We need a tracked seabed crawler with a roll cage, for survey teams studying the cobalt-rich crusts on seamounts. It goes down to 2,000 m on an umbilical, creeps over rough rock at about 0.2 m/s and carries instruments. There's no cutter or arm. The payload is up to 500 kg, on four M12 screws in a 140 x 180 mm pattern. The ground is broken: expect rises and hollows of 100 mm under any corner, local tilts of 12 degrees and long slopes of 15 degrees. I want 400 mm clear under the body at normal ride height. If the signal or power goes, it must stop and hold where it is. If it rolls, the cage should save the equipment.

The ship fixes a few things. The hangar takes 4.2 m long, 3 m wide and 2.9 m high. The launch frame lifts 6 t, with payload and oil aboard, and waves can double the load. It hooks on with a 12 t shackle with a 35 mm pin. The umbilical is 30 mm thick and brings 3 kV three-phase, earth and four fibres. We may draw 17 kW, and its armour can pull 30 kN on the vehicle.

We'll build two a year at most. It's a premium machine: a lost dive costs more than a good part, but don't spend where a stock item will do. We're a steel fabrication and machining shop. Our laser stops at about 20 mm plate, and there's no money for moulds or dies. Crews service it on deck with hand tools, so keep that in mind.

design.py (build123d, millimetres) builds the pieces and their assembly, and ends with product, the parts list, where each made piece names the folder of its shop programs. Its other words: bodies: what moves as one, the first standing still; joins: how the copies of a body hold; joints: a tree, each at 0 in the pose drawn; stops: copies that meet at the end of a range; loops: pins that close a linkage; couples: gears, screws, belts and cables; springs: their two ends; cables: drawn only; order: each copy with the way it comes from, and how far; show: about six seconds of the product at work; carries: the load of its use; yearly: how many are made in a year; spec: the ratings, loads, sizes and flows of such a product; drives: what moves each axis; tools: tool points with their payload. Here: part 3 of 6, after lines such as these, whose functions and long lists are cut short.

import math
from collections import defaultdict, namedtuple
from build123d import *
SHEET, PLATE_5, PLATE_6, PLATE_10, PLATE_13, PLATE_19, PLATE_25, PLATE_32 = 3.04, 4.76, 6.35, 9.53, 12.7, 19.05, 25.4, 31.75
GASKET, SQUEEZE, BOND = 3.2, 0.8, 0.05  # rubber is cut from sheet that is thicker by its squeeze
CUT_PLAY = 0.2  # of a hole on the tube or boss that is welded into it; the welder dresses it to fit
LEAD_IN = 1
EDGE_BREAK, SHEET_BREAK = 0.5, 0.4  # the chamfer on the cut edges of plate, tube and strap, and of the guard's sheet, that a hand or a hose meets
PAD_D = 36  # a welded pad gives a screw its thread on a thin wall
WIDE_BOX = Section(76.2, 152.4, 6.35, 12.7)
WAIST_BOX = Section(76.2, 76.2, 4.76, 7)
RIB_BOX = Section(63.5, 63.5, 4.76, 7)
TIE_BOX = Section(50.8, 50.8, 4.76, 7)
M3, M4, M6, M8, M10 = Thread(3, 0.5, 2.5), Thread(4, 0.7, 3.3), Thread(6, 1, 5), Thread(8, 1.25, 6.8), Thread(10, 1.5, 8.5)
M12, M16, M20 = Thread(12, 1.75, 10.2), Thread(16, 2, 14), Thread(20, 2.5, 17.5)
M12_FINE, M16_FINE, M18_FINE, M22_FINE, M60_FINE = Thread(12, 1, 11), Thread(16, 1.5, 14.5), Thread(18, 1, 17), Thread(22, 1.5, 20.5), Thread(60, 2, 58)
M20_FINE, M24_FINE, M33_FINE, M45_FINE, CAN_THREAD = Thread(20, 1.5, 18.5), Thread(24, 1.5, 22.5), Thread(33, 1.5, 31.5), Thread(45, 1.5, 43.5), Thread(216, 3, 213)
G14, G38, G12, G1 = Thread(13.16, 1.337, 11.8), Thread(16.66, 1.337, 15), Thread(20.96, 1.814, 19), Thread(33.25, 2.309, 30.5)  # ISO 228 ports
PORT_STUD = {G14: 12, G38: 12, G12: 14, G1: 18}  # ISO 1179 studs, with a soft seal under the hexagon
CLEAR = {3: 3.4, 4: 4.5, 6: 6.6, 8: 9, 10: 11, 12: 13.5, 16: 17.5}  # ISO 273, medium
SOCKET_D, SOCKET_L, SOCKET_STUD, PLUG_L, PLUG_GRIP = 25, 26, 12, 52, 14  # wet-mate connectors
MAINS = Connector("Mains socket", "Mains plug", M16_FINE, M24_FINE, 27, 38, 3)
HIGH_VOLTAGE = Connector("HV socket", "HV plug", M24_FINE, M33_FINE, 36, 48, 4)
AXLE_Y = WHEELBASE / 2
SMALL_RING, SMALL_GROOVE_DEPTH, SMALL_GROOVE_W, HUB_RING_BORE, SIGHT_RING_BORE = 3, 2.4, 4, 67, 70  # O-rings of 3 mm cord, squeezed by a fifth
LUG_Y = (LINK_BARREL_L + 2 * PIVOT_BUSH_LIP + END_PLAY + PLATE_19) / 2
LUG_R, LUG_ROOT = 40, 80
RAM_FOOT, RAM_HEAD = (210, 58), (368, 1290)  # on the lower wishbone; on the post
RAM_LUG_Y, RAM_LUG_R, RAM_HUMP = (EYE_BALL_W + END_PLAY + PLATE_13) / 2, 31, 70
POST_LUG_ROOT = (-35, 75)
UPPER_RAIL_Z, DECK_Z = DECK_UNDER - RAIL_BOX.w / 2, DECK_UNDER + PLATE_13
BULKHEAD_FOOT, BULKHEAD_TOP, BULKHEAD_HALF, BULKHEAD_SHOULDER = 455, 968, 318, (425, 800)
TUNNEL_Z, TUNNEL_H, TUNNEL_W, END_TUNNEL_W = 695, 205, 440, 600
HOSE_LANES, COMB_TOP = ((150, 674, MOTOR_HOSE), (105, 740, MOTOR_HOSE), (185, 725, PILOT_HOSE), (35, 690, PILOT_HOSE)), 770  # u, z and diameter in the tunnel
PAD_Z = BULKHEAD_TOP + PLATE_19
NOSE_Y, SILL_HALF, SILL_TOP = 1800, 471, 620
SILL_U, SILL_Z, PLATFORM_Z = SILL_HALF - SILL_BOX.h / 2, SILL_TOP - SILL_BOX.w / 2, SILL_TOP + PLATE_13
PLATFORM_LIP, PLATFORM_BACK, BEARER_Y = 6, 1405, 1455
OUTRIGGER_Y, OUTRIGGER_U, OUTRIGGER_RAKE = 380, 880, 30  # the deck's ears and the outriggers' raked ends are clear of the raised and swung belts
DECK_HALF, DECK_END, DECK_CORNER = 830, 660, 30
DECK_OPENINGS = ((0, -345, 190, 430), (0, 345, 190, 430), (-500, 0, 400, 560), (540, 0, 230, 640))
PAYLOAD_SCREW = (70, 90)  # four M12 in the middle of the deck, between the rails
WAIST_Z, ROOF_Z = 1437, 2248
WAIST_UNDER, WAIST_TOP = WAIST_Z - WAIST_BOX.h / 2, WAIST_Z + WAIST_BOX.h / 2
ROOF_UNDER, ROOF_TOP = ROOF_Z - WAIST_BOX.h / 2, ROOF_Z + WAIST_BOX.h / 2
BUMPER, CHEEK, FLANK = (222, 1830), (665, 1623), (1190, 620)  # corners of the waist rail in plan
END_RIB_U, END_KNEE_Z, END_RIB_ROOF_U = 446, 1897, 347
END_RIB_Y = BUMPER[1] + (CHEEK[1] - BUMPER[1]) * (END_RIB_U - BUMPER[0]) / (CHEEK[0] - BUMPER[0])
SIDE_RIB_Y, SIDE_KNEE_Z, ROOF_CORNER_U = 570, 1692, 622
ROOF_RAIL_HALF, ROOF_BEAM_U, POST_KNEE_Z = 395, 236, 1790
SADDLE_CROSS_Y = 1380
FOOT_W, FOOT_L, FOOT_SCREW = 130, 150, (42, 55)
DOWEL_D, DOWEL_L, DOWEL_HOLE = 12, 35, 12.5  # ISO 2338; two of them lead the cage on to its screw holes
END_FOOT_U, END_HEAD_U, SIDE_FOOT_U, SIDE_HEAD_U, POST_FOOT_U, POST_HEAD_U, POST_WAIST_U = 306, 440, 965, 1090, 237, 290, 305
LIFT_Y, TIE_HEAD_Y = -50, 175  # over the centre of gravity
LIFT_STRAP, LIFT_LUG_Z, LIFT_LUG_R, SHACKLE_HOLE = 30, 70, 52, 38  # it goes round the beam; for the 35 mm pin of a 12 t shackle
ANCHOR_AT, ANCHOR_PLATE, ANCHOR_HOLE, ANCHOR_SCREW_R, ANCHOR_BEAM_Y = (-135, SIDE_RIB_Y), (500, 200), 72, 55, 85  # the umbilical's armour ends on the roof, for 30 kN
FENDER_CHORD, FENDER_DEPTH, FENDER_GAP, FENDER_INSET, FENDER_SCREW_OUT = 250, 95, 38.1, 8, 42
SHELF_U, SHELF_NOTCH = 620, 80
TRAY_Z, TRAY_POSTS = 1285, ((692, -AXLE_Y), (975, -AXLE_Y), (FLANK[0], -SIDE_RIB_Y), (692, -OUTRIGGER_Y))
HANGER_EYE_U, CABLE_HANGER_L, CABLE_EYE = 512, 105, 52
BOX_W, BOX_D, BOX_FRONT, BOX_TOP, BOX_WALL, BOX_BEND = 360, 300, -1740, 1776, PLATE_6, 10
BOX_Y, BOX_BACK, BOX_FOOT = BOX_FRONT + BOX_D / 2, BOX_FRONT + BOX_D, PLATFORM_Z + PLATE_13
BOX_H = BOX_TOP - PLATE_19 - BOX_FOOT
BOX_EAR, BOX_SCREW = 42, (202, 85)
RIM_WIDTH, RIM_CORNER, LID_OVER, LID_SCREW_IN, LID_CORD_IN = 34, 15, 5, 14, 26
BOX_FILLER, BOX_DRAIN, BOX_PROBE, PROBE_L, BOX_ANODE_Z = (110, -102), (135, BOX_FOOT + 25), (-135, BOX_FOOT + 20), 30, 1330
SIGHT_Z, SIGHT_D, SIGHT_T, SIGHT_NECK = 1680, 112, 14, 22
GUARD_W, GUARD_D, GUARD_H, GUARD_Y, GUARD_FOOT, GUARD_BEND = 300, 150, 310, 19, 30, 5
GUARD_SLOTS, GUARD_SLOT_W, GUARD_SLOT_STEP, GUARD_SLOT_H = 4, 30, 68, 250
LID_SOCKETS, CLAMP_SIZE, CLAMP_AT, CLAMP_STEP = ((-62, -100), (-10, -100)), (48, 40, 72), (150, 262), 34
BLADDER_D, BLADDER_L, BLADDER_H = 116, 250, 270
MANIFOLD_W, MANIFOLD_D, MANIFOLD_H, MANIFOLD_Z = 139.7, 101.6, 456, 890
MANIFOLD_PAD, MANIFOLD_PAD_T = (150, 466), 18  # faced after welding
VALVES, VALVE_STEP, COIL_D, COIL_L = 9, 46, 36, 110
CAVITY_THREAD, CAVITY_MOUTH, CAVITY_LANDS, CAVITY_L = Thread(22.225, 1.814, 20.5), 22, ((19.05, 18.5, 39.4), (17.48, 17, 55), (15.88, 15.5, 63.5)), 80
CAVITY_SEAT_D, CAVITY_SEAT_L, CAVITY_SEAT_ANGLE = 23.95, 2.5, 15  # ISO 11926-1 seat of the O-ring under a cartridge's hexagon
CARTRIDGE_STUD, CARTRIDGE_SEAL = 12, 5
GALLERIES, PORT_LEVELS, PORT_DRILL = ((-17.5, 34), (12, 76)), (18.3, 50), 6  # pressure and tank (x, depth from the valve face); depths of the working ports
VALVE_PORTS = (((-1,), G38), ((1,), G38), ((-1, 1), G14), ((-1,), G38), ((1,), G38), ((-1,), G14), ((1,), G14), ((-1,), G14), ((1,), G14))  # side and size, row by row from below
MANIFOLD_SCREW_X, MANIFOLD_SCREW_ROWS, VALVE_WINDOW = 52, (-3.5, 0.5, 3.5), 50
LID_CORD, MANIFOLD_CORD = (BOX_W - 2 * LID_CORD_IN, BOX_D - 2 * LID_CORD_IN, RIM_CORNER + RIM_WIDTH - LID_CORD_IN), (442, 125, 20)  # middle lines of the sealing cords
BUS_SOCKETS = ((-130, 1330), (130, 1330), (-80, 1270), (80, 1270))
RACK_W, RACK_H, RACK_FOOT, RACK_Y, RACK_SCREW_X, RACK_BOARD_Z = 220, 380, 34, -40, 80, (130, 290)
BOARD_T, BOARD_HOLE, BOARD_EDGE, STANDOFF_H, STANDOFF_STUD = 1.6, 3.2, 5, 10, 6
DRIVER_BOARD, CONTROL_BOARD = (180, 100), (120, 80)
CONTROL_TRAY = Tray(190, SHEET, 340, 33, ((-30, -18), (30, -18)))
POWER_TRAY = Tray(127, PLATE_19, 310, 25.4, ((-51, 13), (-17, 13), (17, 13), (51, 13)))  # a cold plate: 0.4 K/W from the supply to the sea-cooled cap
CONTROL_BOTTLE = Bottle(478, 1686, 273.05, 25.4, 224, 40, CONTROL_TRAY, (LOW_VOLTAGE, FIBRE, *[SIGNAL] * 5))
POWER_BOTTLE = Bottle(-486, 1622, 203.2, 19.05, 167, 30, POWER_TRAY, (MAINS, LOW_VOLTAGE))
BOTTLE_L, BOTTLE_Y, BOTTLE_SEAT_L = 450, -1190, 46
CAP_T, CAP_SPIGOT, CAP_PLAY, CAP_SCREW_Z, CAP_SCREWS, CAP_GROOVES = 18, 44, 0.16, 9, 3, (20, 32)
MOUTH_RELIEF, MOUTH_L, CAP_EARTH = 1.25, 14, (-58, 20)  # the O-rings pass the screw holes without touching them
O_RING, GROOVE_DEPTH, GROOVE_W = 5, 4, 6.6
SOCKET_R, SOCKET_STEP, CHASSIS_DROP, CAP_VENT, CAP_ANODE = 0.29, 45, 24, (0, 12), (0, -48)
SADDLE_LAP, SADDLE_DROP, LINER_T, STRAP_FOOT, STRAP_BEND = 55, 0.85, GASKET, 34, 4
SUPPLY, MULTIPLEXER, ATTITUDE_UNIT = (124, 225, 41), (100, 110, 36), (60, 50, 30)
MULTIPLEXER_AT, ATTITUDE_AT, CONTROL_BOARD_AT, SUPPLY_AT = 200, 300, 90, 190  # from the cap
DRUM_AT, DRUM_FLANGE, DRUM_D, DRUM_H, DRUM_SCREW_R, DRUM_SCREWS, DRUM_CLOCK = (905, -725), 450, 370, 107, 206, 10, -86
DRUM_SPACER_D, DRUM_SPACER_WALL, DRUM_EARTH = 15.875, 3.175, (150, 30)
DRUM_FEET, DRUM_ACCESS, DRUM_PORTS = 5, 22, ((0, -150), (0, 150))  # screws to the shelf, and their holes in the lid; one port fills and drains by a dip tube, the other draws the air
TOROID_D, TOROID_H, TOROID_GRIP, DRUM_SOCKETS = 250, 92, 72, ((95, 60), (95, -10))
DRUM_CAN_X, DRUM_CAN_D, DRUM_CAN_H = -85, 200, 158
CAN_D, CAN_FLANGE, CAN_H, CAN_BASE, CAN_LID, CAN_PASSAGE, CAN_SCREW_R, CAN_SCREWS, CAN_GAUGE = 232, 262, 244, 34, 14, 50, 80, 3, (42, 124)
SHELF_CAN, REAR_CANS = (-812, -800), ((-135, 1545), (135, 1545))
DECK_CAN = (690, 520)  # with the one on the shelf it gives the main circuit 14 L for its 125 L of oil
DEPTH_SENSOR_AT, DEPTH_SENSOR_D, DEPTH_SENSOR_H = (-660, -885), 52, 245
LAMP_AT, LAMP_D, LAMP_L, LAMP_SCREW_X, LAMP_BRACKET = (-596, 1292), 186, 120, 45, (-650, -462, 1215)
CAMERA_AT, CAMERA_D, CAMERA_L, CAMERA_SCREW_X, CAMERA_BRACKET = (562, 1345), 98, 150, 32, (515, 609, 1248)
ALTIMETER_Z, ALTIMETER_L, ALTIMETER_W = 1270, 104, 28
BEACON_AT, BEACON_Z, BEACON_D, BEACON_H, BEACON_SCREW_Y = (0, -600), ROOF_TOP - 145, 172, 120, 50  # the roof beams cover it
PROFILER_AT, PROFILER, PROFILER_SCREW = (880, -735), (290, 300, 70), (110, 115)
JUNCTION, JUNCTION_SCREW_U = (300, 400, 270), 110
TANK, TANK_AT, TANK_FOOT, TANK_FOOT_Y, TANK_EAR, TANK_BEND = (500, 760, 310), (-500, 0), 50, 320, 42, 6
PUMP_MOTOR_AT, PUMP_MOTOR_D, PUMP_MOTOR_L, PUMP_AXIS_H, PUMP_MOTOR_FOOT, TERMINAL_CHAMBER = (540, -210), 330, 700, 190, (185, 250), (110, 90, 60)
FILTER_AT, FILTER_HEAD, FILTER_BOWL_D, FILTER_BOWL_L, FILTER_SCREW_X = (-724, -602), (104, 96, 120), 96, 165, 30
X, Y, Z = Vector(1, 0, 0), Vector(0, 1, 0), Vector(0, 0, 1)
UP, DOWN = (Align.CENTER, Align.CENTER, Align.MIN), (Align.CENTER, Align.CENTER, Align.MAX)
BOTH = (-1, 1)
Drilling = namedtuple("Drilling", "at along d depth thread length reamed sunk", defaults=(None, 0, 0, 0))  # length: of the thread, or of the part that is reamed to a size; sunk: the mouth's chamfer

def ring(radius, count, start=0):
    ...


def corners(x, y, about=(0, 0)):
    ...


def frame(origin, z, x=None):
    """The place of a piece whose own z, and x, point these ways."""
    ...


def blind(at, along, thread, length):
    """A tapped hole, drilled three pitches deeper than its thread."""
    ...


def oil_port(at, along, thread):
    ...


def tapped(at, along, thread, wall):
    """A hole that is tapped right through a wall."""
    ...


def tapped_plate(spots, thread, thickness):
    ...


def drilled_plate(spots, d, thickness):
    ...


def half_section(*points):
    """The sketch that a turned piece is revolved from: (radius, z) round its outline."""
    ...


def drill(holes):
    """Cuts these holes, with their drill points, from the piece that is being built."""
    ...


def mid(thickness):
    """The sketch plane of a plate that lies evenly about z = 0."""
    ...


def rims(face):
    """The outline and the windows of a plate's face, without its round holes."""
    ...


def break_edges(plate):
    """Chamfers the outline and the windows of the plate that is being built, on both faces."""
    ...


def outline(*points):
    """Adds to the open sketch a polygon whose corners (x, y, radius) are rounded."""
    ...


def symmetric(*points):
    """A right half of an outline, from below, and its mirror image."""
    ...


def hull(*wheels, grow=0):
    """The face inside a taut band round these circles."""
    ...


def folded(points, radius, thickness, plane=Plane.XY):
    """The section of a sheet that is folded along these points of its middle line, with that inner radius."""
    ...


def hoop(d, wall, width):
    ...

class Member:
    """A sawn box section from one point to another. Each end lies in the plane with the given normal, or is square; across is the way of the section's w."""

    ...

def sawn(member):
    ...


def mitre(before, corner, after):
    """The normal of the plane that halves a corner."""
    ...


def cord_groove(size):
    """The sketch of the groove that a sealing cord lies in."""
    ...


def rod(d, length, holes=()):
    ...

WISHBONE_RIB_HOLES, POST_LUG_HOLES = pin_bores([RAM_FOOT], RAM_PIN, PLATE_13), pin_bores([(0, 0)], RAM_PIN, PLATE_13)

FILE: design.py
def make_hose_comb():
    with BuildPart() as comb:  # it fills the inner bulkhead's tunnel; the hoses are pushed in from above
        with BuildSketch(mid(PLATE_19)):
            with Locations((0, TUNNEL_Z)):
                RectangleRounded(TUNNEL_W - 2 * BOND, TUNNEL_H - 2 * BOND, LUG_R)
            split(bisect_by=Plane((0, COMB_TOP, 0), z_dir=Y), keep=Keep.BOTTOM)
            for u, z, d in HOSE_LANES:
                with Locations(*[(side * u, z) for side in BOTH]):
                    Circle(d / 2 + 0.5, mode=Mode.SUBTRACT)
                    Rectangle(0.7 * d, TUNNEL_H, align=(Align.CENTER, Align.MIN), mode=Mode.SUBTRACT)
        extrude(amount=PLATE_19)
    return comb.part


ANODE_PAD_HOLES, CAGE_PAD_HOLES = (tapped_plate([(0, 0)], thread, PLATE_13) for thread in (M10, M8))


def make_anode_pad():
    return rod(PAD_D, PLATE_13, ANODE_PAD_HOLES)


def make_box_pad():
    return rod(PAD_D, PLATE_13, ANODE_PAD_HOLES)


def make_cage_pad():
    return rod(PAD_D, PLATE_13, CAGE_PAD_HOLES)


def foot_spots(u, y):
    return corners(*FOOT_SCREW, (u, y))


DOWEL_SEAT = Drilling((POST_FOOT_U, FOOT_SCREW[1], PLATE_19 / 2), -Z, DOWEL_D - 0.3, PLATE_19 + 4, length=PLATE_19 + 2, reamed=DOWEL_D - 0.02)
PAD_HOLES = [*tapped_plate([spot for side in BOTH for spot in foot_spots(side * POST_FOOT_U, 0)], M12, PLATE_19), DOWEL_SEAT]


def make_post_pad():
    with BuildPart() as plate:
        with BuildSketch(mid(PLATE_19)):
            RectangleRounded(2 * (BULKHEAD_HALF - 10), 2 * LUG_Y, 10)
            RectangleRounded(2 * POST_FOOT_U - FOOT_W - 40, FOOT_L, LUG_R, mode=Mode.SUBTRACT)
        extrude(amount=PLATE_19)
        drill(PAD_HOLES)
    return plate.part


def can_spots(at, end=-1):
    """The screws of a compensator whose gauge faces that end."""
    return [(at[0] + x, at[1] + y) for x, y in ring(CAN_SCREW_R, CAN_SCREWS, 90 * end)]


TANK_SCREW_SPOTS = corners(TANK[0] / 2 + TANK_EAR / 2, TANK_FOOT_Y, TANK_AT)
PUMP_MOTOR_SPOTS = corners(*PUMP_MOTOR_FOOT, PUMP_MOTOR_AT)
FILTER_SPOTS = [(FILTER_AT[0] + way * FILTER_SCREW_X, FILTER_AT[1]) for way in BOTH]
DECK_HOLES = tapped_plate([spot for u, y in corners(SIDE_FOOT_U, OUTRIGGER_Y) for spot in foot_spots(u, y)] + TANK_SCREW_SPOTS + PUMP_MOTOR_SPOTS + corners(*PAYLOAD_SCREW), M12, PLATE_13)


def make_deck():
    ear, near, far = SIDE_FOOT_U + FOOT_W / 2 + 8, OUTRIGGER_Y - FOOT_L / 2 - 8, OUTRIGGER_Y + FOOT_L / 2 + 8
    rear = [(DECK_HALF, near, DECK_CORNER), (ear, near, 10), (ear, far, 10), (DECK_HALF, far, DECK_CORNER), (DECK_HALF, DECK_END, DECK_CORNER)]
    with BuildPart() as deck:
        with BuildSketch(mid(PLATE_13)):
            outline(*symmetric(*[(u, -y, r) for u, y, r in rear[::-1]], *rear))
            for u, y, width, length in DECK_OPENINGS:
                with Locations((u, y)):
                    RectangleRounded(width, length, DECK_CORNER, mode=Mode.SUBTRACT)
        extrude(amount=PLATE_13)
        break_edges(deck)
        drill(DECK_HOLES + drilled_plate(FILTER_SPOTS + can_spots(DECK_CAN, 1), CLEAR[10], PLATE_13) + drilled_plate([DECK_CAN], CAN_PASSAGE, PLATE_13))
    return deck.part


BOX_SCREW_SPOTS = corners(*BOX_SCREW, (0, BOX_Y))
FRONT_PLATFORM_HOLES = tapped_plate([spot for side in BOTH for spot in foot_spots(side * END_FOOT_U, -END_RIB_Y)] + BOX_SCREW_SPOTS, M12, PLATE_13)
REAR_PLATFORM_HOLES = tapped_plate([spot for side in BOTH for spot in foot_spots(side * END_FOOT_U, END_RIB_Y)], M12, PLATE_13)


def platform(end, holes):
    with BuildPart() as plate:
        with BuildSketch(mid(PLATE_13)):
            with Locations((0, end * (NOSE_Y + PLATFORM_LIP + PLATFORM_BACK) / 2)):
                RectangleRounded(2 * SILL_HALF, NOSE_Y + PLATFORM_LIP - PLATFORM_BACK, 6)
        extrude(amount=PLATE_13)
        break_edges(plate)
        drill(holes)
    return plate.part


def make_front_platform():
    return platform(-1, FRONT_PLATFORM_HOLES)


def make_rear_platform():
    return platform(1, REAR_PLATFORM_HOLES + drilled_plate([spot for at in REAR_CANS for spot in can_spots(at, 1)], CLEAR[10], PLATE_13) + drilled_plate(REAR_CANS, CAN_PASSAGE, PLATE_13))


# ================================================================ cage
def waist(u, y):
    return Vector(u, y, WAIST_Z)


WAIST = [waist(-BUMPER[0], BUMPER[1]), waist(*BUMPER), waist(*CHEEK), waist(*FLANK), waist(FLANK[0], -FLANK[1])]
WAIST_CUTS = [mitre(*WAIST[k:k + 3]) for k in range(3)]
DIAGONAL = (WAIST[3] - WAIST[2]).normalized()
DIAGONAL_OUT = Z.cross(DIAGONAL)


def waist_inside(y):
    """Where a cross member meets the inner face of the waist rail, and the normal of that face."""
    if y <= FLANK[1]:
        return FLANK[0] - WAIST_BOX.h / 2, X
    return CHEEK[0] + (y - CHEEK[1]) * DIAGONAL.X / DIAGONAL.Y - WAIST_BOX.h / 2 / DIAGONAL_OUT.X, DIAGONAL_OUT


def cross_member(y, holes=()):
    u, normal = waist_inside(y)
    return Member(WAIST_BOX, waist(-u, y), waist(u, y), Y, ((-normal.X, normal.Y, 0), normal), holes)


def junction_holes(y):
    """Room for the tap under the pads; in both walls, so that the member lies either way up."""
    return [Drilling((side * JUNCTION_SCREW_U, y, WAIST_Z + way * WAIST_BOX.h / 2), Z * -way, CLEAR[8], WAIST_BOX.wall + 1) for side in BOTH for way in BOTH]


BUMPER_RAIL = Member(WAIST_BOX, WAIST[0], WAIST[1], Y, ((-WAIST_CUTS[0].X, WAIST_CUTS[0].Y, 0), WAIST_CUTS[0]))
CHEEK_RAIL = Member(WAIST_BOX, WAIST[1], WAIST[2], Y, WAIST_CUTS[0:2])

DIAGONAL_RAIL = Member(WAIST_BOX, WAIST[2], WAIST[3], X, WAIST_CUTS[1:3])
SIDE_RAIL = Member(WAIST_BOX, WAIST[3], WAIST[4], X, (WAIST_CUTS[2], (WAIST_CUTS[2].X, -WAIST_CUTS[2].Y, 0)))
STRUT_CROSS, POST_CROSS, SADDLE_CROSS = cross_member(OUTRIGGER_Y, junction_holes(OUTRIGGER_Y)), cross_member(AXLE_Y, junction_holes(AXLE_Y)), cross_member(SADDLE_CROSS_Y)
END_STRUT = Member(RIB_BOX, (END_FOOT_U, END_RIB_Y, PLATFORM_Z + PLATE_13), (END_HEAD_U, END_RIB_Y, WAIST_UNDER), -X, (Z, Z))
SIDE_STRUT = Member(RIB_BOX, (SIDE_FOOT_U, OUTRIGGER_Y, DECK_Z + PLATE_13), (SIDE_HEAD_U, OUTRIGGER_Y, WAIST_UNDER), X, (Z, Z))
LOWER_POST = Member(RIB_BOX, (POST_FOOT_U, AXLE_Y, PAD_Z + PLATE_13), (POST_HEAD_U, AXLE_Y, WAIST_UNDER), X, (Z, Z))

END_RIB = [Vector(END_RIB_U, END_RIB_Y, WAIST_TOP), Vector(END_RIB_U, END_RIB_Y, END_KNEE_Z), Vector(END_RIB_ROOF_U, AXLE_Y + WAIST_BOX.h / 2, ROOF_Z)]
END_RIB_POST = Member(RIB_BOX, *END_RIB[:2], END_RIB[1] - END_RIB[2], (None, mitre(*END_RIB)))
END_RIB_SLOPES = [Member(RIB_BOX, rib[1], rib[2], Z, (mitre(*rib), Y)) for rib in ([Vector(hand * p.X, p.Y, p.Z) for p in END_RIB] for hand in BOTH)]
SIDE_RIB = [Vector(u, SIDE_RIB_Y, z) for u, z in ((FLANK[0], WAIST_TOP), (FLANK[0], SIDE_KNEE_Z), (ROOF_CORNER_U, ROOF_Z), (ROOF_BEAM_U + WAIST_BOX.h / 2, ROOF_Z))]
SIDE_RIB_POST = Member(RIB_BOX, *SIDE_RIB[:2], X, (None, mitre(*SIDE_RIB[:3])))
SIDE_RIB_SLOPE = Member(RIB_BOX, *SIDE_RIB[1:3], Z, (mitre(*SIDE_RIB[:3]), mitre(*SIDE_RIB[1:])))
ROOF_BAR = Member(RIB_BOX, *SIDE_RIB[2:], Z, (mitre(*SIDE_RIB[1:]), None), [Drilling((HANGER_EYE_U, SIDE_RIB_Y, ROOF_Z - RIB_BOX.w / 2), Z, CLEAR[8], RIB_BOX.wall + 1)])
POST = [Vector(POST_WAIST_U, AXLE_Y, WAIST_TOP), Vector(ROOF_BEAM_U, AXLE_Y, POST_KNEE_Z), Vector(ROOF_BEAM_U, AXLE_Y, ROOF_UNDER)]
POST_KNEE = Member(WAIST_BOX, *POST[:2], X, (Z, mitre(*POST)))
UPPER_POST = Member(WAIST_BOX, *POST[1:], X, (mitre(*POST), None))
ROOF_RAIL = Member(WAIST_BOX, (-ROOF_RAIL_HALF, AXLE_Y, ROOF_Z), (ROOF_RAIL_HALF, AXLE_Y, ROOF_Z), Y, open_ends=BOTH)
ROOF_BEAM = Member(WAIST_BOX, (ROOF_BEAM_U, WAIST_BOX.h / 2 - AXLE_Y, ROOF_Z), (ROOF_BEAM_U, AXLE_Y - WAIST_BOX.h / 2, ROOF_Z), Z)
LIFT_BEAM = Member(WIDE_BOX, (WAIST_BOX.h / 2 - ROOF_BEAM_U, LIFT_Y, ROOF_Z), (ROOF_BEAM_U - WAIST_BOX.h / 2, LIFT_Y, ROOF_Z), Z)
ANCHOR_BEAM = Member(WAIST_BOX, (WAIST_BOX.h / 2 - ROOF_BEAM_U, ANCHOR_AT[1], ROOF_Z), (ROOF_BEAM_U - WAIST_BOX.h / 2, ANCHOR_AT[1], ROOF_Z), Z)
LIFT_TIE = Member(TIE_BOX, (ROOF_BEAM_U, AXLE_Y - WAIST_BOX.h / 2, WAIST_Z), (ROOF_BEAM_U, TIE_HEAD_Y, ROOF_UNDER), Z, (Y, Z))
END_CHORD = Member(TIE_BOX, waist(POST_WAIST_U, OUTRIGGER_Y + WAIST_BOX.w / 2), waist(POST_WAIST_U, AXLE_Y - WAIST_BOX.w / 2), Z)
MIDDLE_CHORD = Member(TIE_BOX, waist(POST_WAIST_U, WAIST_BOX.w / 2 - OUTRIGGER_Y), waist(POST_WAIST_U, OUTRIGGER_Y - WAIST_BOX.w / 2), Z)
TRAY_POST = Member(RIB_BOX, (0, 0, TRAY_Z + PLATE_10), (0, 0, WAIST_UNDER), -Y)


def make_bumper_rail():
    return sawn(BUMPER_RAIL)


def make_cheek_rail():
    return sawn(CHEEK_RAIL)


def make_diagonal_rail():
    return sawn(DIAGONAL_RAIL)


def make_side_rail():
    return sawn(SIDE_RAIL)


def make_strut_cross_member():
    return sawn(STRUT_CROSS)


def make_post_cross_member():
    return sawn(POST_CROSS)


def make_saddle_cross_member():
    return sawn(SADDLE_CROSS)


def make_end_strut():
    return sawn(END_STRUT)


def make_side_strut():
    return sawn(SIDE_STRUT)


def make_lower_post():
    return sawn(LOWER_POST)


def make_end_rib_post():
    return sawn(END_RIB_POST)


def make_left_end_rib():
    return sawn(END_RIB_SLOPES[0])


def make_right_end_rib():
    return sawn(END_RIB_SLOPES[1])


def make_side_rib_post():
    return sawn(SIDE_RIB_POST)


def make_side_rib():
    return sawn(SIDE_RIB_SLOPE)


def make_roof_bar():
    return sawn(ROOF_BAR)


def make_post_knee():
    return sawn(POST_KNEE)


def make_upper_post():
    return sawn(UPPER_POST)


def make_roof_rail():
    return sawn(ROOF_RAIL)


def make_roof_beam():
    return sawn(ROOF_BEAM)


def make_lift_beam():
    return sawn(LIFT_BEAM)


def make_anchor_beam():
    return sawn(ANCHOR_BEAM)


def make_lift_tie():
    return sawn(LIFT_TIE)


def make_end_chord():
    return sawn(END_CHORD)


def make_middle_chord():
    return sawn(MIDDLE_CHORD)


def make_tray_post():
    return sawn(TRAY_POST)


FOOT_HOLES = drilled_plate(foot_spots(0, 0), CLEAR[12], PLATE_13) + drilled_plate([(0, FOOT_SCREW[1])], DOWEL_HOLE, PLATE_13)


def make_foot_plate():
    with BuildPart() as plate:  # it is welded to its leg on the chassis, and then drilled together with it
        with BuildSketch(mid(PLATE_13)):
            RectangleRounded(FOOT_W, FOOT_L, 12)
        extrude(amount=PLATE_13)
        drill(FOOT_HOLES)
    return plate.part


def make_post_lug():
    lean = LOWER_POST.axis.X / LOWER_POST.axis.Z
    face = POST_FOOT_U + (RAM_HEAD[1] - LOWER_POST.start.Z) * lean + RIB_BOX.w / 2 / LOWER_POST.axis.Z - RAM_HEAD[0]
    with BuildPart() as plate:
        with BuildSketch(mid(PLATE_13)):
            add(hull((0, 0, RAM_LUG_R), *[(face + z * lean - 2, z, 1) for z in POST_LUG_ROOT[::-1]]))
            split(bisect_by=Plane((face, 0, 0), z_dir=(1, -lean, 0)), keep=Keep.TOP)
        extrude(amount=PLATE_13)
        drill(POST_LUG_HOLES)
    return plate.part


LIFT_LUG_HOLES = drilled_plate([(0, 0)], SHACKLE_HOLE, PLATE_25)


def make_lifting_lug():
    top, bottom, side = -LIFT_LUG_Z, -LIFT_LUG_Z - WIDE_BOX.w, WIDE_BOX.h / 2
    with BuildPart() as plate:  # x points up, from the shackle's hole
        with BuildSketch(mid(PLATE_25)):
            add(hull((0, 0, LIFT_LUG_R), (top, side, LIFT_STRAP), (bottom, side, LIFT_STRAP), (bottom, -side, LIFT_STRAP), (top, -side, LIFT_STRAP)))
            with Locations(((top + bottom) / 2, 0)):
                RectangleRounded(WIDE_BOX.w + CUT_PLAY, WIDE_BOX.h + CUT_PLAY, WIDE_BOX.r, mode=Mode.SUBTRACT)
        extrude(amount=PLATE_25)
        break_edges(plate)
        drill(LIFT_LUG_HOLES)
    return plate.part


ANCHOR_SCREW_SPOTS = ring(ANCHOR_SCREW_R, 4, 45)
ANCHOR_PLATE_HOLES = tapped_plate([(ANCHOR_AT[0] + x, y) for x, y in ANCHOR_SCREW_SPOTS], M12, PLATE_19)


def make_anchor_plate():
    with BuildPart() as plate:
        with BuildSketch(mid(PLATE_19)):
            RectangleRounded(*ANCHOR_PLATE, 10)
            with Locations((ANCHOR_AT[0], 0)):
                Circle(ANCHOR_HOLE / 2, mode=Mode.SUBTRACT)  # the umbilical's plug passes through
        extrude(amount=PLATE_19)
        break_edges(plate)
        drill(ANCHOR_PLATE_HOLES)
    return plate.part


FENDER_CHEEK_HOLE = drilled_plate([(FENDER_SCREW_OUT, 0)], CLEAR[10], PLATE_13)


def fender_plate(thickness, inset, holes):
    half, depth = FENDER_CHORD / 2 - inset, FENDER_DEPTH - inset
    with BuildPart() as plate:
        with BuildSketch(mid(thickness)):
            with BuildLine():
                ThreePointArc((0, -half), (depth, 0), (0, half))
                Line((0, half), (0, -half))
            make_face()
        extrude(amount=thickness)
        drill(holes)
    return plate.part


def make_fender_cheek():
    return fender_plate(PLATE_13, 0, FENDER_CHEEK_HOLE)


def make_fender_pad():
    return fender_plate(FENDER_GAP / 2, FENDER_INSET, drilled_plate([(FENDER_SCREW_OUT, 0)], CLEAR[12], FENDER_GAP / 2))


def shelf(side, holes):
    front, back = -AXLE_Y - WAIST_BOX.w / 2 + 12, -OUTRIGGER_Y + WAIST_BOX.w / 2 - 12
    edge = lambda y: waist_inside(-y)[0] + (WAIST_BOX.h - 12) / DIAGONAL_OUT.X
    notch_u, notch_y = FLANK[0] - SHELF_NOTCH / 2, -SIDE_RIB_Y - SHELF_NOTCH
    with BuildPart() as plate:
        with BuildSketch(mid(PLATE_10)):
            outline(*[(side * u, y, 10) for u, y in ((SHELF_U, front), (edge(front), front), (edge(notch_y), notch_y), (notch_u, notch_y), (notch_u, back), (SHELF_U, back))][::side])
        extrude(amount=PLATE_10)
        break_edges(plate)
        drill(holes)
    return plate.part


DRUM_SCREW_SPOTS, DRUM_FOOT_SPOTS = ring(DRUM_SCREW_R, DRUM_SCREWS, DRUM_CLOCK), ring(DRUM_SCREW_R, DRUM_FEET, DRUM_CLOCK + 180 / DRUM_SCREWS)
LEFT_SHELF_HOLES = tapped_plate([DEPTH_SENSOR_AT], M16_FINE, PLATE_10)
RIGHT_SHELF_HOLES = tapped_plate([(DRUM_AT[0] + x, DRUM_AT[1] + y) for x, y in DRUM_FOOT_SPOTS], M8, PLATE_10)


def make_left_shelf():
    return shelf(-1, LEFT_SHELF_HOLES + drilled_plate(can_spots(SHELF_CAN), CLEAR[10], PLATE_10) + drilled_plate([SHELF_CAN], CAN_PASSAGE, PLATE_10))


def make_right_shelf():
    return shelf(1, RIGHT_SHELF_HOLES)


PROFILER_SPOTS = corners(*PROFILER_SCREW, PROFILER_AT)


def make_sensor_tray():
    over = RIB_BOX.w / 2 + 8
    (u0, y0), (u1, _), (u2, y2), (_, y3) = TRAY_POSTS
    with BuildPart() as plate:
        with BuildSketch(mid(PLATE_10)):
            outline((u0 - over, y0 - over, 10), (u1 + over + 8, y0 - over, 10), (u2 + over, y2 - over, 10), (u2 + over, y2 + over, 10), (u0 + over + 40, y2 + over, 10), (u0 + over, y3 + over, 10), (u0 - over, y3 + over, 10))
            with Locations(*PROFILER_SPOTS):
                Circle(CLEAR[10] / 2, mode=Mode.SUBTRACT)
            with Locations(PROFILER_AT):
                Circle(PROFILER_SCREW[0] - 20, mode=Mode.SUBTRACT)  # the profiler sounds through here
        extrude(amount=PLATE_10)
        break_edges(plate)
    return plate.part


def bracket(extent, spots, socket):
    left, right, foot = extent
    top = WAIST_Z + 15
    with BuildPart() as plate:
        with BuildSketch(mid(PLATE_6)):
            with Locations(((left + right) / 2, (foot + top) / 2)):
                RectangleRounded(right - left, top - foot, 12)
            with Locations(*spots):
                Circle(CLEAR[8] / 2, mode=Mode.SUBTRACT)
            with Locations(socket):
                Circle(SOCKET_D / 2, mode=Mode.SUBTRACT)
        extrude(amount=PLATE_6)
    return plate.part


LAMP_SPOTS = [(LAMP_AT[0] + way * LAMP_SCREW_X, LAMP_AT[1]) for way in BOTH]
CAMERA_SPOTS = [(CAMERA_AT[0] + way * CAMERA_SCREW_X, z) for z in (CAMERA_AT[1], ALTIMETER_Z) for way in BOTH]
BEACON_SPOTS = [(BEACON_AT[0], BEACON_AT[1] + way * BEACON_SCREW_Y) for way in BOTH]


def make_lamp_bracket():
    return bracket(LAMP_BRACKET, LAMP_SPOTS, LAMP_AT)


def make_camera_bracket():
    return bracket(CAMERA_BRACKET, CAMERA_SPOTS, CAMERA_AT)


def make_beacon_plate():
    leg, top = ROOF_BEAM_U - (WAIST_BOX.h + PLATE_6) / 2, ROOF_Z - BEACON_Z
    with BuildPart() as plate:  # a trough between the roof beams; the beacon stands in it on z = 0
        extrude(folded([(-leg, top), (-leg, -PLATE_6 / 2), (leg, -PLATE_6 / 2), (leg, top)], BOX_BEND, PLATE_6, Plane.XZ.offset(BEACON_D / 2 - BEACON_AT[1])), BEACON_D, dir=Y)
        chamfer([edge for side in plate.faces().filter_by(Plane.XZ) for edge in side.edges() if edge.length > 2 * PLATE_6], EDGE_BREAK)
        drill([*[Drilling((x, y, 0), -Z, CLEAR[8], PLATE_6 + 1) for x, y in BEACON_SPOTS], Drilling((*BEACON_AT, 0), -Z, 2 * SOCKET_D, PLATE_6 + 1)])
    return plate.part


def strap_sizes(bottle):
    """The strap's inner radius, the saddle's top below the bottle's axis, and the screws' distance from it."""
    r = bottle.d / 2 + LINER_T
    return r, round(SADDLE_DROP * r), round(r + SHEET + STRAP_BEND + STRAP_FOOT / 2)


def saddle_holes(bottle):
    _, drop, screw = strap_sizes(bottle)
    return [blind((way * screw, -drop, 0), -Y, M8, 18) for way in BOTH]


def saddle(bottle):
    r, drop, screw = strap_sizes(bottle)
    foot = WAIST_TOP - SADDLE_LAP - bottle.z
    with BuildPart() as plate:
        with BuildSketch(mid(PLATE_19)):
            outline(*symmetric((screw - 20, foot, 10), (screw + STRAP_FOOT / 2, -drop - 40), (screw + STRAP_FOOT / 2, -drop)))
            Circle(r, mode=Mode.SUBTRACT)
        extrude(amount=PLATE_19)
        drill(saddle_holes(bottle))
    return plate.part


def make_control_saddle():
    return saddle(CONTROL_BOTTLE)


def make_power_saddle():
    return saddle(POWER_BOTTLE)


# ================================================================ valve box
def lid_spots(size, counts):
    """So many screws along each side of a lid, evenly spaced."""
    xs, ys = ([(side - 2 * LID_SCREW_IN) * (k / (count - 1) - 0.5) for k in range(count)] for side, count in zip(size, counts))
    return [(x, y) for x in xs for y in ys if x in (xs[0], xs[-1]) or y in (ys[0], ys[-1])]


def rim_holes(spots):
    """They are blind, so that no oil passes."""
    return [Drilling((x, y, PLATE_19 / 2), -Z, M8.core, 15, M8, 13) for x, y in spots]


BOX_INSIDE = BOX_W - 2 * BOX_WALL
LID_SCREW_SPOTS = lid_spots((BOX_W, BOX_D), (3, 3))
VALVE_Z = [(k - (VALVES - 1) / 2) * VALVE_STEP for k in range(VALVES)]
MANIFOLD_SCREW_SPOTS = [(way * MANIFOLD_SCREW_X, row * VALVE_STEP) for way in BOTH for row in MANIFOLD_SCREW_ROWS]
BOX_BACK_HOLES = tapped_plate(BUS_SOCKETS, M16_FINE, PLATE_13) + tapped_plate([BOX_DRAIN], G12, PLATE_13) + tapped_plate([BOX_PROBE], M12_FINE, PLATE_13)
MANIFOLD_PAD_HOLES = tapped_plate(MANIFOLD_SCREW_SPOTS, M10, PLATE_19)
BOX_RIM_HOLES = rim_holes(LID_SCREW_SPOTS)
GUARD_SCREW_SPOTS = corners(GUARD_W / 2 - GUARD_FOOT - 10, GUARD_D / 2 + GUARD_FOOT / 2 + 2, (0, GUARD_Y))
LID_HOLES = [*tapped_plate([*LID_SOCKETS, (0, GUARD_Y)], M16_FINE, PLATE_19), *tapped_plate([BOX_FILLER], G12, PLATE_19), *drilled_plate(LID_SCREW_SPOTS, CLEAR[8], PLATE_19),
             *[blind((x, y, PLATE_19 / 2), -Z, M6, 11) for x, y in GUARD_SCREW_SPOTS],
             *[blind((way * RACK_SCREW_X, RACK_Y + RACK_FOOT / 2 + 2, -PLATE_19 / 2), Z, M6, 11) for way in BOTH]]


def make_box_shell():
    side, front = (BOX_W - BOX_WALL) / 2, (BOX_WALL - BOX_D) / 2
    with BuildPart() as shell:
        extrude(folded([(-side, BOX_D / 2), (-side, front), (side, front), (side, BOX_D / 2)], BOX_BEND, BOX_WALL), BOX_H, dir=Z)
        with Locations(frame((0, front, SIGHT_Z - BOX_FOOT), Y)):
            Cylinder(M60_FINE.d / 2 + 0.5, 2 * BOX_WALL, mode=Mode.SUBTRACT)
    return shell.part


def valve_window():
    """The sketch of the slot that the valves stand through."""
    with BuildSketch() as slot:
        SlotOverall(VALVE_Z[-1] - VALVE_Z[0] + VALVE_WINDOW, VALVE_WINDOW, rotation=90)
    return slot.sketch


def make_box_back():
    with BuildPart() as plate:
        with BuildSketch(mid(PLATE_13)):
            with Locations((0, BOX_FOOT + BOX_H / 2)):
                Rectangle(BOX_INSIDE, BOX_H)
            with Locations((0, MANIFOLD_Z)):
                add(valve_window(), mode=Mode.SUBTRACT)
        extrude(amount=PLATE_13)
        drill(BOX_BACK_HOLES)
    return plate.part


def manifold_pad_blank():
    with BuildPart() as pad:
        with BuildSketch(mid(PLATE_19)):
            RectangleRounded(*MANIFOLD_PAD, 10)
            add(valve_window(), mode=Mode.SUBTRACT)
        extrude(amount=PLATE_19)
        drill(MANIFOLD_PAD_HOLES)
    return pad.part


def make_manifold_pad():
    with BuildPart() as pad:
        add(manifold_pad_blank())
        split(bisect_by=mid(PLATE_19).offset(MANIFOLD_PAD_T), keep=Keep.BOTTOM)
    return pad.part


def make_box_floor():
    with BuildPart() as plate:
        with BuildSketch(mid(PLATE_13)):
            RectangleRounded(BOX_W, BOX_D, BOX_BEND + BOX_WALL)
            RectangleRounded(BOX_W + 2 * BOX_EAR, 2 * BOX_SCREW[1] + BOX_EAR, 12)
            with Locations(*corners(*BOX_SCREW)):
                Circle(CLEAR[12] / 2, mode=Mode.SUBTRACT)
        extrude(amount=PLATE_13)
    return plate.part


def box_top(thickness, over, is_open=True):
    with BuildPart() as plate:
        with BuildSketch(mid(thickness)):
            outline(*symmetric((BOX_W / 2 + over, -BOX_D / 2 - over, BOX_BEND + BOX_WALL + over), (BOX_W / 2 + over, BOX_D / 2 + over, 1 + over)))
            if is_open:
                RectangleRounded(BOX_W - 2 * RIM_WIDTH, BOX_D - 2 * RIM_WIDTH, RIM_CORNER, mode=Mode.SUBTRACT)
        extrude(amount=thickness)
    return plate.part


def make_box_rim():
    with BuildPart() as rim:
        add(box_top(PLATE_19, 0))
        drill(BOX_RIM_HOLES)
    return rim.part


def lid_blank():
    with BuildPart() as lid:
        add(box_top(PLATE_19, LID_OVER, is_open=False))
        break_edges(lid)
        drill(LID_HOLES)
    return lid.part


def make_box_lid():
    with BuildPart() as lid:
        add(lid_blank())
        extrude(mid(PLATE_19) * cord_groove(LID_CORD), GROOVE_DEPTH, dir=Z, mode=Mode.SUBTRACT)
    return lid.part


def make_sight_glass():
    with BuildPart() as glass:  # bezel, window and M60 x 2 neck
        revolve(half_section((0, SIGHT_T - 4), (SIGHT_D / 2 - 14, SIGHT_T - 4), (SIGHT_D / 2 - 10, SIGHT_T), (SIGHT_D / 2 - 3, SIGHT_T), (SIGHT_D / 2, SIGHT_T - 3), (SIGHT_D / 2, 0),
                             (M60_FINE.d / 2, 0), (M60_FINE.d / 2, -SIGHT_NECK), (M60_FINE.d / 2 - 6, -SIGHT_NECK), (M60_FINE.d / 2 - 6, 0), (0, 0)), Axis.Z)
        with Locations((0, 0, SIGHT_T)):
            with PolarLocations(SIGHT_D / 2 - 6, 4, 45):
                Box(14, 10, 8, mode=Mode.SUBTRACT)  # for the spanner
        add(hoop(SIGHT_RING_BORE + SMALL_RING + SMALL_GROOVE_W, SMALL_GROOVE_W, 2 * SMALL_GROOVE_DEPTH), mode=Mode.SUBTRACT)  # for its O-ring
    return glass.part


GUARD_CLAMP_SPOT = (GUARD_W / 2 - 12, CLAMP_AT[1])
CLAMP_HOLE = blind((GUARD_CLAMP_SPOT[0] - CLAMP_AT[0], 0, 0), Z, M6, 16)


def guard_blank():
    wall, top, foot = GUARD_D / 2 - SHEET / 2, GUARD_H - SHEET / 2, GUARD_D / 2 + GUARD_FOOT
    path = [(-foot, SHEET / 2), (-wall, SHEET / 2), (-wall, top), (0, top)]
    with BuildPart() as guard:  # two halves with a seam on top
        extrude(folded(path, GUARD_BEND, SHEET, Plane.YZ.offset(-GUARD_W / 2)), GUARD_W, dir=X)
        with BuildSketch(Plane.XZ):
            with Locations((0, GUARD_H / 2 + 8)):
                with GridLocations(GUARD_SLOT_STEP, 0, GUARD_SLOTS, 1):
                    RectangleRounded(GUARD_SLOT_W, GUARD_SLOT_H, 4)
        extrude(amount=GUARD_D, both=True, mode=Mode.SUBTRACT)
        drill([Drilling((x, y - GUARD_Y, SHEET), -Z, CLEAR[6], SHEET + 1) for x, y in GUARD_SCREW_SPOTS if y < GUARD_Y])
        drill([Drilling((GUARD_CLAMP_SPOT[0], -GUARD_D / 2, GUARD_CLAMP_SPOT[1]), Y, CLEAR[6], SHEET + 1)])
    return guard.part


def make_guard_half():
    with BuildPart() as guard:
        add(guard_blank())
        slots = [edge for wall in guard.faces().filter_by(Plane.XZ) for wire in rims(wall)[1:] for edge in wire.edges()]
        sides = [edge for side in guard.faces().filter_by(Plane.YZ) if abs(side.center().X) > GUARD_W / 2 - 1 for edge in side.edges() if edge.length > 2 * SHEET]
        chamfer(slots + sides, SHEET_BREAK)
    return guard.part


def make_cable_clamp():
    with BuildPart() as clamp:  # its back stands on z = 0
        Box(CLAMP_SIZE[0], CLAMP_SIZE[2], CLAMP_SIZE[1], align=UP)
        fillet(clamp.edges().filter_by(Axis.Z), 10)
        with Locations(*[frame((0, way * CLAMP_STEP / 2, CLAMP_SIZE[1] / 2), X) for way in BOTH]):
            Cylinder(11.5, CLAMP_SIZE[0], mode=Mode.SUBTRACT)
        drill([CLAMP_HOLE])
    return clamp.part


def make_bladder():
    with BuildPart() as bladder:  # a flat oil bag and its spring plate in a case, on a hollow stud
        with Locations((0, 0, 12)):
            Box(BLADDER_L, BLADDER_D, BLADDER_H, align=UP)
        fillet(bladder.edges(), 28)
        Cylinder(SOCKET_D / 2 + 3, 14, align=UP)
        Cylinder(M16_FINE.d / 2, SOCKET_STUD, align=DOWN)
        Cylinder(4, 3 * SOCKET_STUD, mode=Mode.SUBTRACT)
    return bladder.part


def manifold_ports():
    """The working ports: (side, depth from the valve face, height, thread)."""
    return [(side, level, z, thread) for z, (sides, thread) in zip(VALVE_Z, VALVE_PORTS) for side in sides for level in PORT_LEVELS]


MANIFOLD_HOLES = [*[Drilling((x, y, way * MANIFOLD_H / 2), Z * -way, G12.core, MANIFOLD_H / 2, G12, PORT_STUD[G12] + 3) for x, y in GALLERIES for way in BOTH],
                  *[Drilling((0, 0, z), Y, core, CAVITY_L if d == CAVITY_LANDS[-1][0] else depth + 0.6, length=depth, reamed=d) for z in VALVE_Z for d, core, depth in CAVITY_LANDS],
                  *[Drilling((0, 0, z), Y, CAVITY_THREAD.core, CAVITY_MOUTH, CAVITY_THREAD, CARTRIDGE_STUD + 3) for z in VALVE_Z],
                  *[Drilling((side * MANIFOLD_W / 2, y, z), X * -side, PORT_DRILL, MANIFOLD_W / 2 - PORT_DRILL) for side, y, z, _ in manifold_ports()],
                  *[oil_port((side * MANIFOLD_W / 2, y, z), X * -side, thread) for side, y, z, thread in manifold_ports()],
                  *[Drilling((x, 0, z), Y, CLEAR[10], MANIFOLD_D + 1) for x, z in MANIFOLD_SCREW_SPOTS]]


def make_manifold():
    mouth = CAVITY_SEAT_D / 2
    foot = mouth - CAVITY_SEAT_L * math.tan(math.radians(CAVITY_SEAT_ANGLE))
    with BuildPart(mode=Mode.PRIVATE) as seat:  # it runs into the thread at 45 degrees
        revolve(half_section((0, 0), (mouth, 0), (foot, CAVITY_SEAT_L), (0, CAVITY_SEAT_L + foot)), Axis.Z)
    with BuildPart() as block:  # the valve face lies on y = 0
        Box(MANIFOLD_W, MANIFOLD_D, MANIFOLD_H, align=(Align.CENTER, Align.MIN, Align.CENTER))
        drill(MANIFOLD_HOLES)
        add([frame((0, 0, z), Y) * seat.part for z in VALVE_Z], mode=Mode.SUBTRACT)
        extrude(frame((0, 0, 0), Y, Z) * cord_groove(MANIFOLD_CORD), GROOVE_DEPTH, dir=Y, mode=Mode.SUBTRACT)  # round the window and the screws
    return block.part


def cartridge(coils):
    cage, start, step = [], CARTRIDGE_STUD, CAVITY_MOUTH
    for d, _, depth in CAVITY_LANDS:  # a neck at each port, and a seal just inside each land
        r, neck, seal = d / 2 - 0.03, d / 2 - 1.5, step + 1.5
        cage += [(neck, -start), (neck, -seal), (r, -seal), (r, -seal - CARTRIDGE_SEAL)]
        start, step = seal + CARTRIDGE_SEAL, depth
    with BuildPart() as valve:
        revolve(half_section((0, 0), (CAVITY_THREAD.d / 2, 0), (CAVITY_THREAD.d / 2, -CARTRIDGE_STUD), *cage, (0, -start)), Axis.Z)
        with BuildSketch():
            RegularPolygon(13.5, 6, major_radius=False)
        extrude(amount=18)
        Cylinder(9, COIL_L, align=UP)
        with Locations(*[(0, 0, 20 + k * (COIL_L - 20) / coils) for k in range(coils)]):
            Cylinder(COIL_D / 2, (COIL_L - 20) / coils - 3, align=UP)
    return valve.part


def make_cartridge_valve():
    return cartridge(2)


def make_brake_valve():
    return cartridge(1)


def board_spots(size):
    return [(i * (size[0] / 2 - BOARD_EDGE), j * (size[1] / 2 - BOARD_EDGE)) for i in (-1, 0, 1) for j in BOTH]


RACK_HOLES = [tapped((x, -SHEET / 2, y - z), Y, M3, SHEET) for z in RACK_BOARD_Z for x, y in board_spots(DRIVER_BOARD)]


def make_board_rack():
    with BuildPart() as rack:  # hangs from the lid at z = 0
        extrude(folded([(RACK_FOOT, -SHEET / 2), (0, -SHEET / 2), (0, -RACK_H)], GUARD_BEND, SHEET, Plane.YZ.offset(-RACK_W / 2)), RACK_W, dir=X)
        drill(RACK_HOLES + [Drilling((way * RACK_SCREW_X, RACK_FOOT / 2 + 2, 0), -Z, CLEAR[6], SHEET + 1) for way in BOTH])
    return rack.part


def bare_board(size):
    with BuildPart() as board:
        with BuildSketch():
            Rectangle(*size)
            with Locations(*board_spots(size)):
                Circle(BOARD_HOLE / 2, mode=Mode.SUBTRACT)
        extrude(amount=BOARD_T)
    return board.part


def make_valve_driver_board():
    return bare_board(DRIVER_BOARD)


def make_controller_board():
    return bare_board(CONTROL_BOARD)


# ================================================================ pressure bottles
def bottle_holes(bottle):
    """Three radial screws hold each cap, outside its O-rings."""
    ways = [Vector(spot) for spot in ring(1, CAP_SCREWS, -90)]
    return [Drilling(way * (bottle.d / 2) + Z * (end * (BOTTLE_L / 2 - CAP_SCREW_Z)), -way, CLEAR[6], bottle.wall + 1) for end in BOTH for way in ways]


def bottle_tube(bottle):
    r, seat, end = bottle.d / 2, bottle.seat / 2, BOTTLE_L / 2
    half = [(r, end), (seat + MOUTH_RELIEF, end), (seat + MOUTH_RELIEF, end - MOUTH_L), (seat, end - MOUTH_L - MOUTH_RELIEF), (seat, end - BOTTLE_SEAT_L), (r - bottle.wall, end - BOTTLE_SEAT_L)]
    with BuildPart() as tube:
        revolve(half_section(*half, *[(x, -z) for x, z in half[::-1]]), Axis.Z)
        drill(bottle_holes(bottle))
    return tube.part


def cap_holes(bottle):
    """For the radial screws, and for three M8 that bear on the tube's end and jack the cap out."""
    jacks = ring((bottle.d + bottle.seat + 2 * MOUTH_RELIEF) / 4, CAP_SCREWS, 90)
    return [*[blind(Vector(spot) * ((bottle.seat - CAP_PLAY) / 2) - Z * CAP_SCREW_Z, -Vector(spot), M6, 14) for spot in ring(1, CAP_SCREWS, -90)],
            *[tapped((x, y, 0), Z, M8, CAP_T + bottle.crown / 4) for x, y in jacks]]


def cap_blank(bottle, crown):
    """A cap as it leaves the lathe; its shoulder lies on z = 0."""
    r, spigot = bottle.d / 2, (bottle.seat - CAP_PLAY) / 2
    root = bottle.seat / 2 - GROOVE_DEPTH
    grooves = [p for z in CAP_GROOVES for p in ((spigot, GROOVE_W / 2 - z), (root, GROOVE_W / 2 - z), (root, -GROOVE_W / 2 - z), (spigot, -GROOVE_W / 2 - z))]
    with BuildPart() as cap:
        with BuildSketch(Plane.XZ):
            with BuildLine():
                Polyline((r, CAP_T - 2 * (not crown)), (r, 0), (spigot, 0), *grooves, (spigot, 3 - CAP_SPIGOT), (spigot - LEAD_IN, -CAP_SPIGOT), (0, -CAP_SPIGOT), (0, CAP_T + crown))
                if crown:
                    TangentArc((0, CAP_T + crown), (r, CAP_T), tangent=(1, 0))
                else:
                    Polyline((0, CAP_T), (r - 2, CAP_T), (r, CAP_T - 2))
            make_face()
        revolve(axis=Axis.Z)
    return cap.part


def bottle_dome(bottle):
    with BuildPart() as cap:
        add(cap_blank(bottle, bottle.crown))
        drill(cap_holes(bottle))
    return cap.part


def socket_spots(bottle):
    r, count = SOCKET_R * bottle.d, len(bottle.sockets)
    return [polar(r, 90 + (k - (count - 1) / 2) * math.degrees(SOCKET_STEP / r)) for k in range(count)]

def end_cap_holes(bottle):
    ports = [*zip(socket_spots(bottle), [kind.stud for kind in bottle.sockets]), (CAP_VENT, G14)]
    inside = [(x, y - CHASSIS_DROP) for x, y in bottle.tray.screws] + [CAP_EARTH] * (bottle is POWER_BOTTLE)
    return [*cap_holes(bottle), *[Drilling((*spot, CAP_T), -Z, thread.core, CAP_T + CAP_SPIGOT + 1, thread, SOCKET_STUD + 4) for spot, thread in ports],
            blind((*CAP_ANODE, CAP_T), -Z, M10, 13), *[blind((*spot, -CAP_SPIGOT), Z, M6, 14) for spot in inside]]


def end_cap(bottle):
    with BuildPart() as cap:
        add(cap_blank(bottle, 0))
        drill(end_cap_holes(bottle))
    return cap.part


def unit_spots(size, along):
    """The tapped feet of a bought unit on a bottle's tray."""
    return [(way * (size[0] / 2 - 12), along + way * (size[1] / 2 - 12)) for way in BOTH]


CONTROL_TRAY_HOLES = [tapped((x, 0, -CONTROL_BOARD_AT + z), -Y, M3, SHEET) for x, z in board_spots(CONTROL_BOARD)]


def tray_holes(tray, *units):
    """For the screws of its foot and of these units. A tray's foot bears on the cap at z = 0, and its top lies on y = 0."""
    return [*[Drilling((x, y, 0), -Z, CLEAR[6], tray.t + 1) for x, y in tray.screws], *[Drilling((x, 0, -z), -Y, CLEAR[4], tray.t + 1) for size, along in units for x, z in unit_spots(size, along)]]


POWER_TRAY_HOLES = tray_holes(POWER_TRAY, (SUPPLY, SUPPLY_AT))


def strap_blank(bottle):
    r, drop, screw = strap_sizes(bottle)
    leg, foot, bend = r + SHEET / 2, SHEET / 2 - drop, STRAP_BEND + SHEET / 2
    with BuildPart() as part:
        with BuildSketch(mid(PLATE_19)):
            with BuildLine():
                CenterArc((0, 0), leg, 0, 180)
                for way in BOTH:
                    FilletPolyline((way * leg, 0), (way * leg, foot), (way * (screw + STRAP_FOOT / 2), foot), radius=bend)
            trace(line_width=SHEET)
        extrude(amount=PLATE_19, dir=Z)
        drill([Drilling((way * screw, SHEET - drop, 0), -Y, CLEAR[8], SHEET + 1) for way in BOTH])
    return part.part


def strap(bottle):
    with BuildPart() as part:
        add(strap_blank(bottle))
        break_edges(part)
    return part.part


def make_control_tube():
    return bottle_tube(CONTROL_BOTTLE)


def make_power_tube():
    return bottle_tube(POWER_BOTTLE)


def make_control_dome():
    return bottle_dome(CONTROL_BOTTLE)


def make_power_dome():
    return bottle_dome(POWER_BOTTLE)


def make_control_end_cap():
    return end_cap(CONTROL_BOTTLE)


def make_power_end_cap():
    return end_cap(POWER_BOTTLE)


def make_control_tray():
    width, t, length, foot, screws = CONTROL_TRAY
    foot_w, neck = 2 * screws[-1][0] + 30, 30
    with BuildPart() as tray:
        extrude(folded([(-foot, -t / 2), (-t / 2, -t / 2), (-t / 2, -length)], GUARD_BEND, t, Plane.YZ.offset(-foot_w / 2)), foot_w, dir=X)
        with Locations((0, 0, -neck)):
            Box(width, t, length - neck, align=(Align.CENTER, Align.MAX, Align.MAX))
        drill(CONTROL_TRAY_HOLES + tray_holes(CONTROL_TRAY, (MULTIPLEXER, MULTIPLEXER_AT), (ATTITUDE_UNIT, ATTITUDE_AT)))
    return tray.part


def make_power_tray():
    width, t, length, foot, _ = POWER_TRAY
    with BuildPart() as tray:  # heat paste lies under its foot and under the supply
        Box(width, t, length, align=(Align.CENTER, Align.MAX, Align.MAX))
        Box(width, foot, t, align=(Align.CENTER, Align.MIN, Align.MAX))
        drill(POWER_TRAY_HOLES)
    return tray.part


def make_control_strap():
    return strap(CONTROL_BOTTLE)


def make_power_strap():
    return strap(POWER_BOTTLE)


def make_control_liner():
    return hoop(CONTROL_BOTTLE.d + 2 * LINER_T + SQUEEZE, LINER_T + SQUEEZE, PLATE_25)


def make_power_liner():
    return hoop(POWER_BOTTLE.d + 2 * LINER_T + SQUEEZE, LINER_T + SQUEEZE, PLATE_25)


def unit_holes(size):
    return [blind((x, y, 0), Z, M4, 9) for x, y in unit_spots(size, 0)]


def boxed_unit(size):
    with BuildPart() as unit:
        Box(*size, align=UP)
        fillet(unit.edges().filter_by(Axis.Z), 3)
        with Locations((0, -size[1] / 2, size[2])):
            Box(0.7 * size[0], 24, size[2], mode=Mode.SUBTRACT)  # the step for its terminals
        drill(unit_holes(size))
    return unit.part


def make_power_supply():
    return boxed_unit(SUPPLY)


def make_fibre_multiplexer():
    return boxed_unit(MULTIPLEXER)


def make_attitude_unit():
    return boxed_unit(ATTITUDE_UNIT)


# ================================================================ transformer drum
DRUM_CONNECTORS = (HIGH_VOLTAGE, MAINS)
DRUM_BASE_HOLES = [*tapped_plate([(0, 0)], M12, PLATE_19), *tapped_plate(DRUM_SCREW_SPOTS, M8, PLATE_19), *drilled_plate(DRUM_FOOT_SPOTS, CLEAR[8], PLATE_19), blind((*DRUM_EARTH, PLATE_19 / 2), -Z, M6, 11)]
DRUM_LID_HOLES = [*[tapped((*spot, PLATE_13 / 2), -Z, kind.stud, PLATE_13) for spot, kind in zip(DRUM_SOCKETS, DRUM_CONNECTORS)], *tapped_plate([(DRUM_CAN_X, 0)], M16_FINE, PLATE_13),
                  *tapped_plate(DRUM_PORTS, G12, PLATE_13), *drilled_plate(DRUM_SCREW_SPOTS, CLEAR[8], PLATE_13), *drilled_plate(DRUM_FOOT_SPOTS, DRUM_ACCESS, PLATE_13)]


def drum_flange(thickness, holes):
    with BuildPart() as plate:
        with BuildSketch(mid(thickness)):
            Circle(DRUM_FLANGE / 2)
        extrude(amount=thickness)
        break_edges(plate)
        drill(holes)
    return plate.part


def make_drum_base():
    return drum_flange(PLATE_19, DRUM_BASE_HOLES)


def make_drum_lid():
    return drum_flange(PLATE_13, DRUM_LID_HOLES)


def make_drum_shell():
    return hoop(DRUM_D, PLATE_6, DRUM_H)


def make_drum_gasket():
    return hoop(DRUM_D + 16, PLATE_6 + 16, GASKET + SQUEEZE)


def make_drum_spacer():
    return hoop(DRUM_SPACER_D, DRUM_SPACER_WALL, DRUM_H + GASKET)


def make_transformer():
    with BuildPart() as toroid:  # potted in its middle, for one screw
        Cylinder(TOROID_D / 2, TOROID_H, align=UP)
        fillet(toroid.edges().filter_by(GeomType.CIRCLE), 24)
        with Locations((0, 0, TOROID_H)):
            CounterBoreHole(CLEAR[12] / 2, 30, TOROID_H - TOROID_GRIP)
    return toroid.part


def make_drum_compensator():
    r = DRUM_CAN_D / 2
    with BuildPart() as can:
        revolve(half_section((0, -SOCKET_STUD), (M16_FINE.d / 2, -SOCKET_STUD), (M16_FINE.d / 2, 0), (r + 8, 0), (r + 8, 14), (r, 14), (r, DRUM_CAN_H - 22), (r + 8, DRUM_CAN_H - 22),
                             (r + 8, DRUM_CAN_H - 8), (r, DRUM_CAN_H), (0, DRUM_CAN_H)), Axis.Z)
        with PolarLocations(r + 2, 8, 22.5):
            Cylinder(5, DRUM_CAN_H - 12, align=UP)  # tie rods
    return can.part


# ================================================================ hydraulic station
CAN_HOLES = [blind((x, y, 0), Z, M10, 25) for x, y in can_spots((0, 0))] + [tapped((0, 0, 0), Z, G12, CAN_BASE)]
CAN_CAP_HOLES = [tapped((0, 0, CAN_LID), -Z, M16_FINE, 2 * CAN_LID)]


def make_compensator_can():
    r, flange = CAN_D / 2, CAN_FLANGE / 2
    with BuildPart() as can:
        revolve(half_section((0, 0), (flange, 0), (flange, CAN_BASE), (r, CAN_BASE), (r, CAN_H - 24), (flange, CAN_H - 24), (flange, CAN_H), (CAN_THREAD.d / 2, CAN_H), (CAN_THREAD.d / 2, CAN_BASE), (0, CAN_BASE)), Axis.Z)
        with Locations((0, -r, CAN_H / 2 - 8)):
            Box(CAN_GAUGE[0], 10, CAN_GAUGE[1], mode=Mode.SUBTRACT)
        drill(CAN_HOLES)
    return can.part


def make_compensator_cap():
    with BuildPart() as cap:
        Cylinder(CAN_FLANGE / 2, CAN_LID, align=UP)
        chamfer(cap.edges().sort_by(Axis.Z)[-1], 3)
        Cylinder(CAN_THREAD.d / 2, CAN_LID, align=DOWN)
        drill(CAN_CAP_HOLES)
    return cap.part


def make_compensator_gauge():
    with BuildPart() as gauge:
        Box(CAN_GAUGE[0], CAN_GAUGE[1], 9, align=UP)
        chamfer(gauge.edges().group_by(Axis.Z)[-1], 3)
    return gauge.part
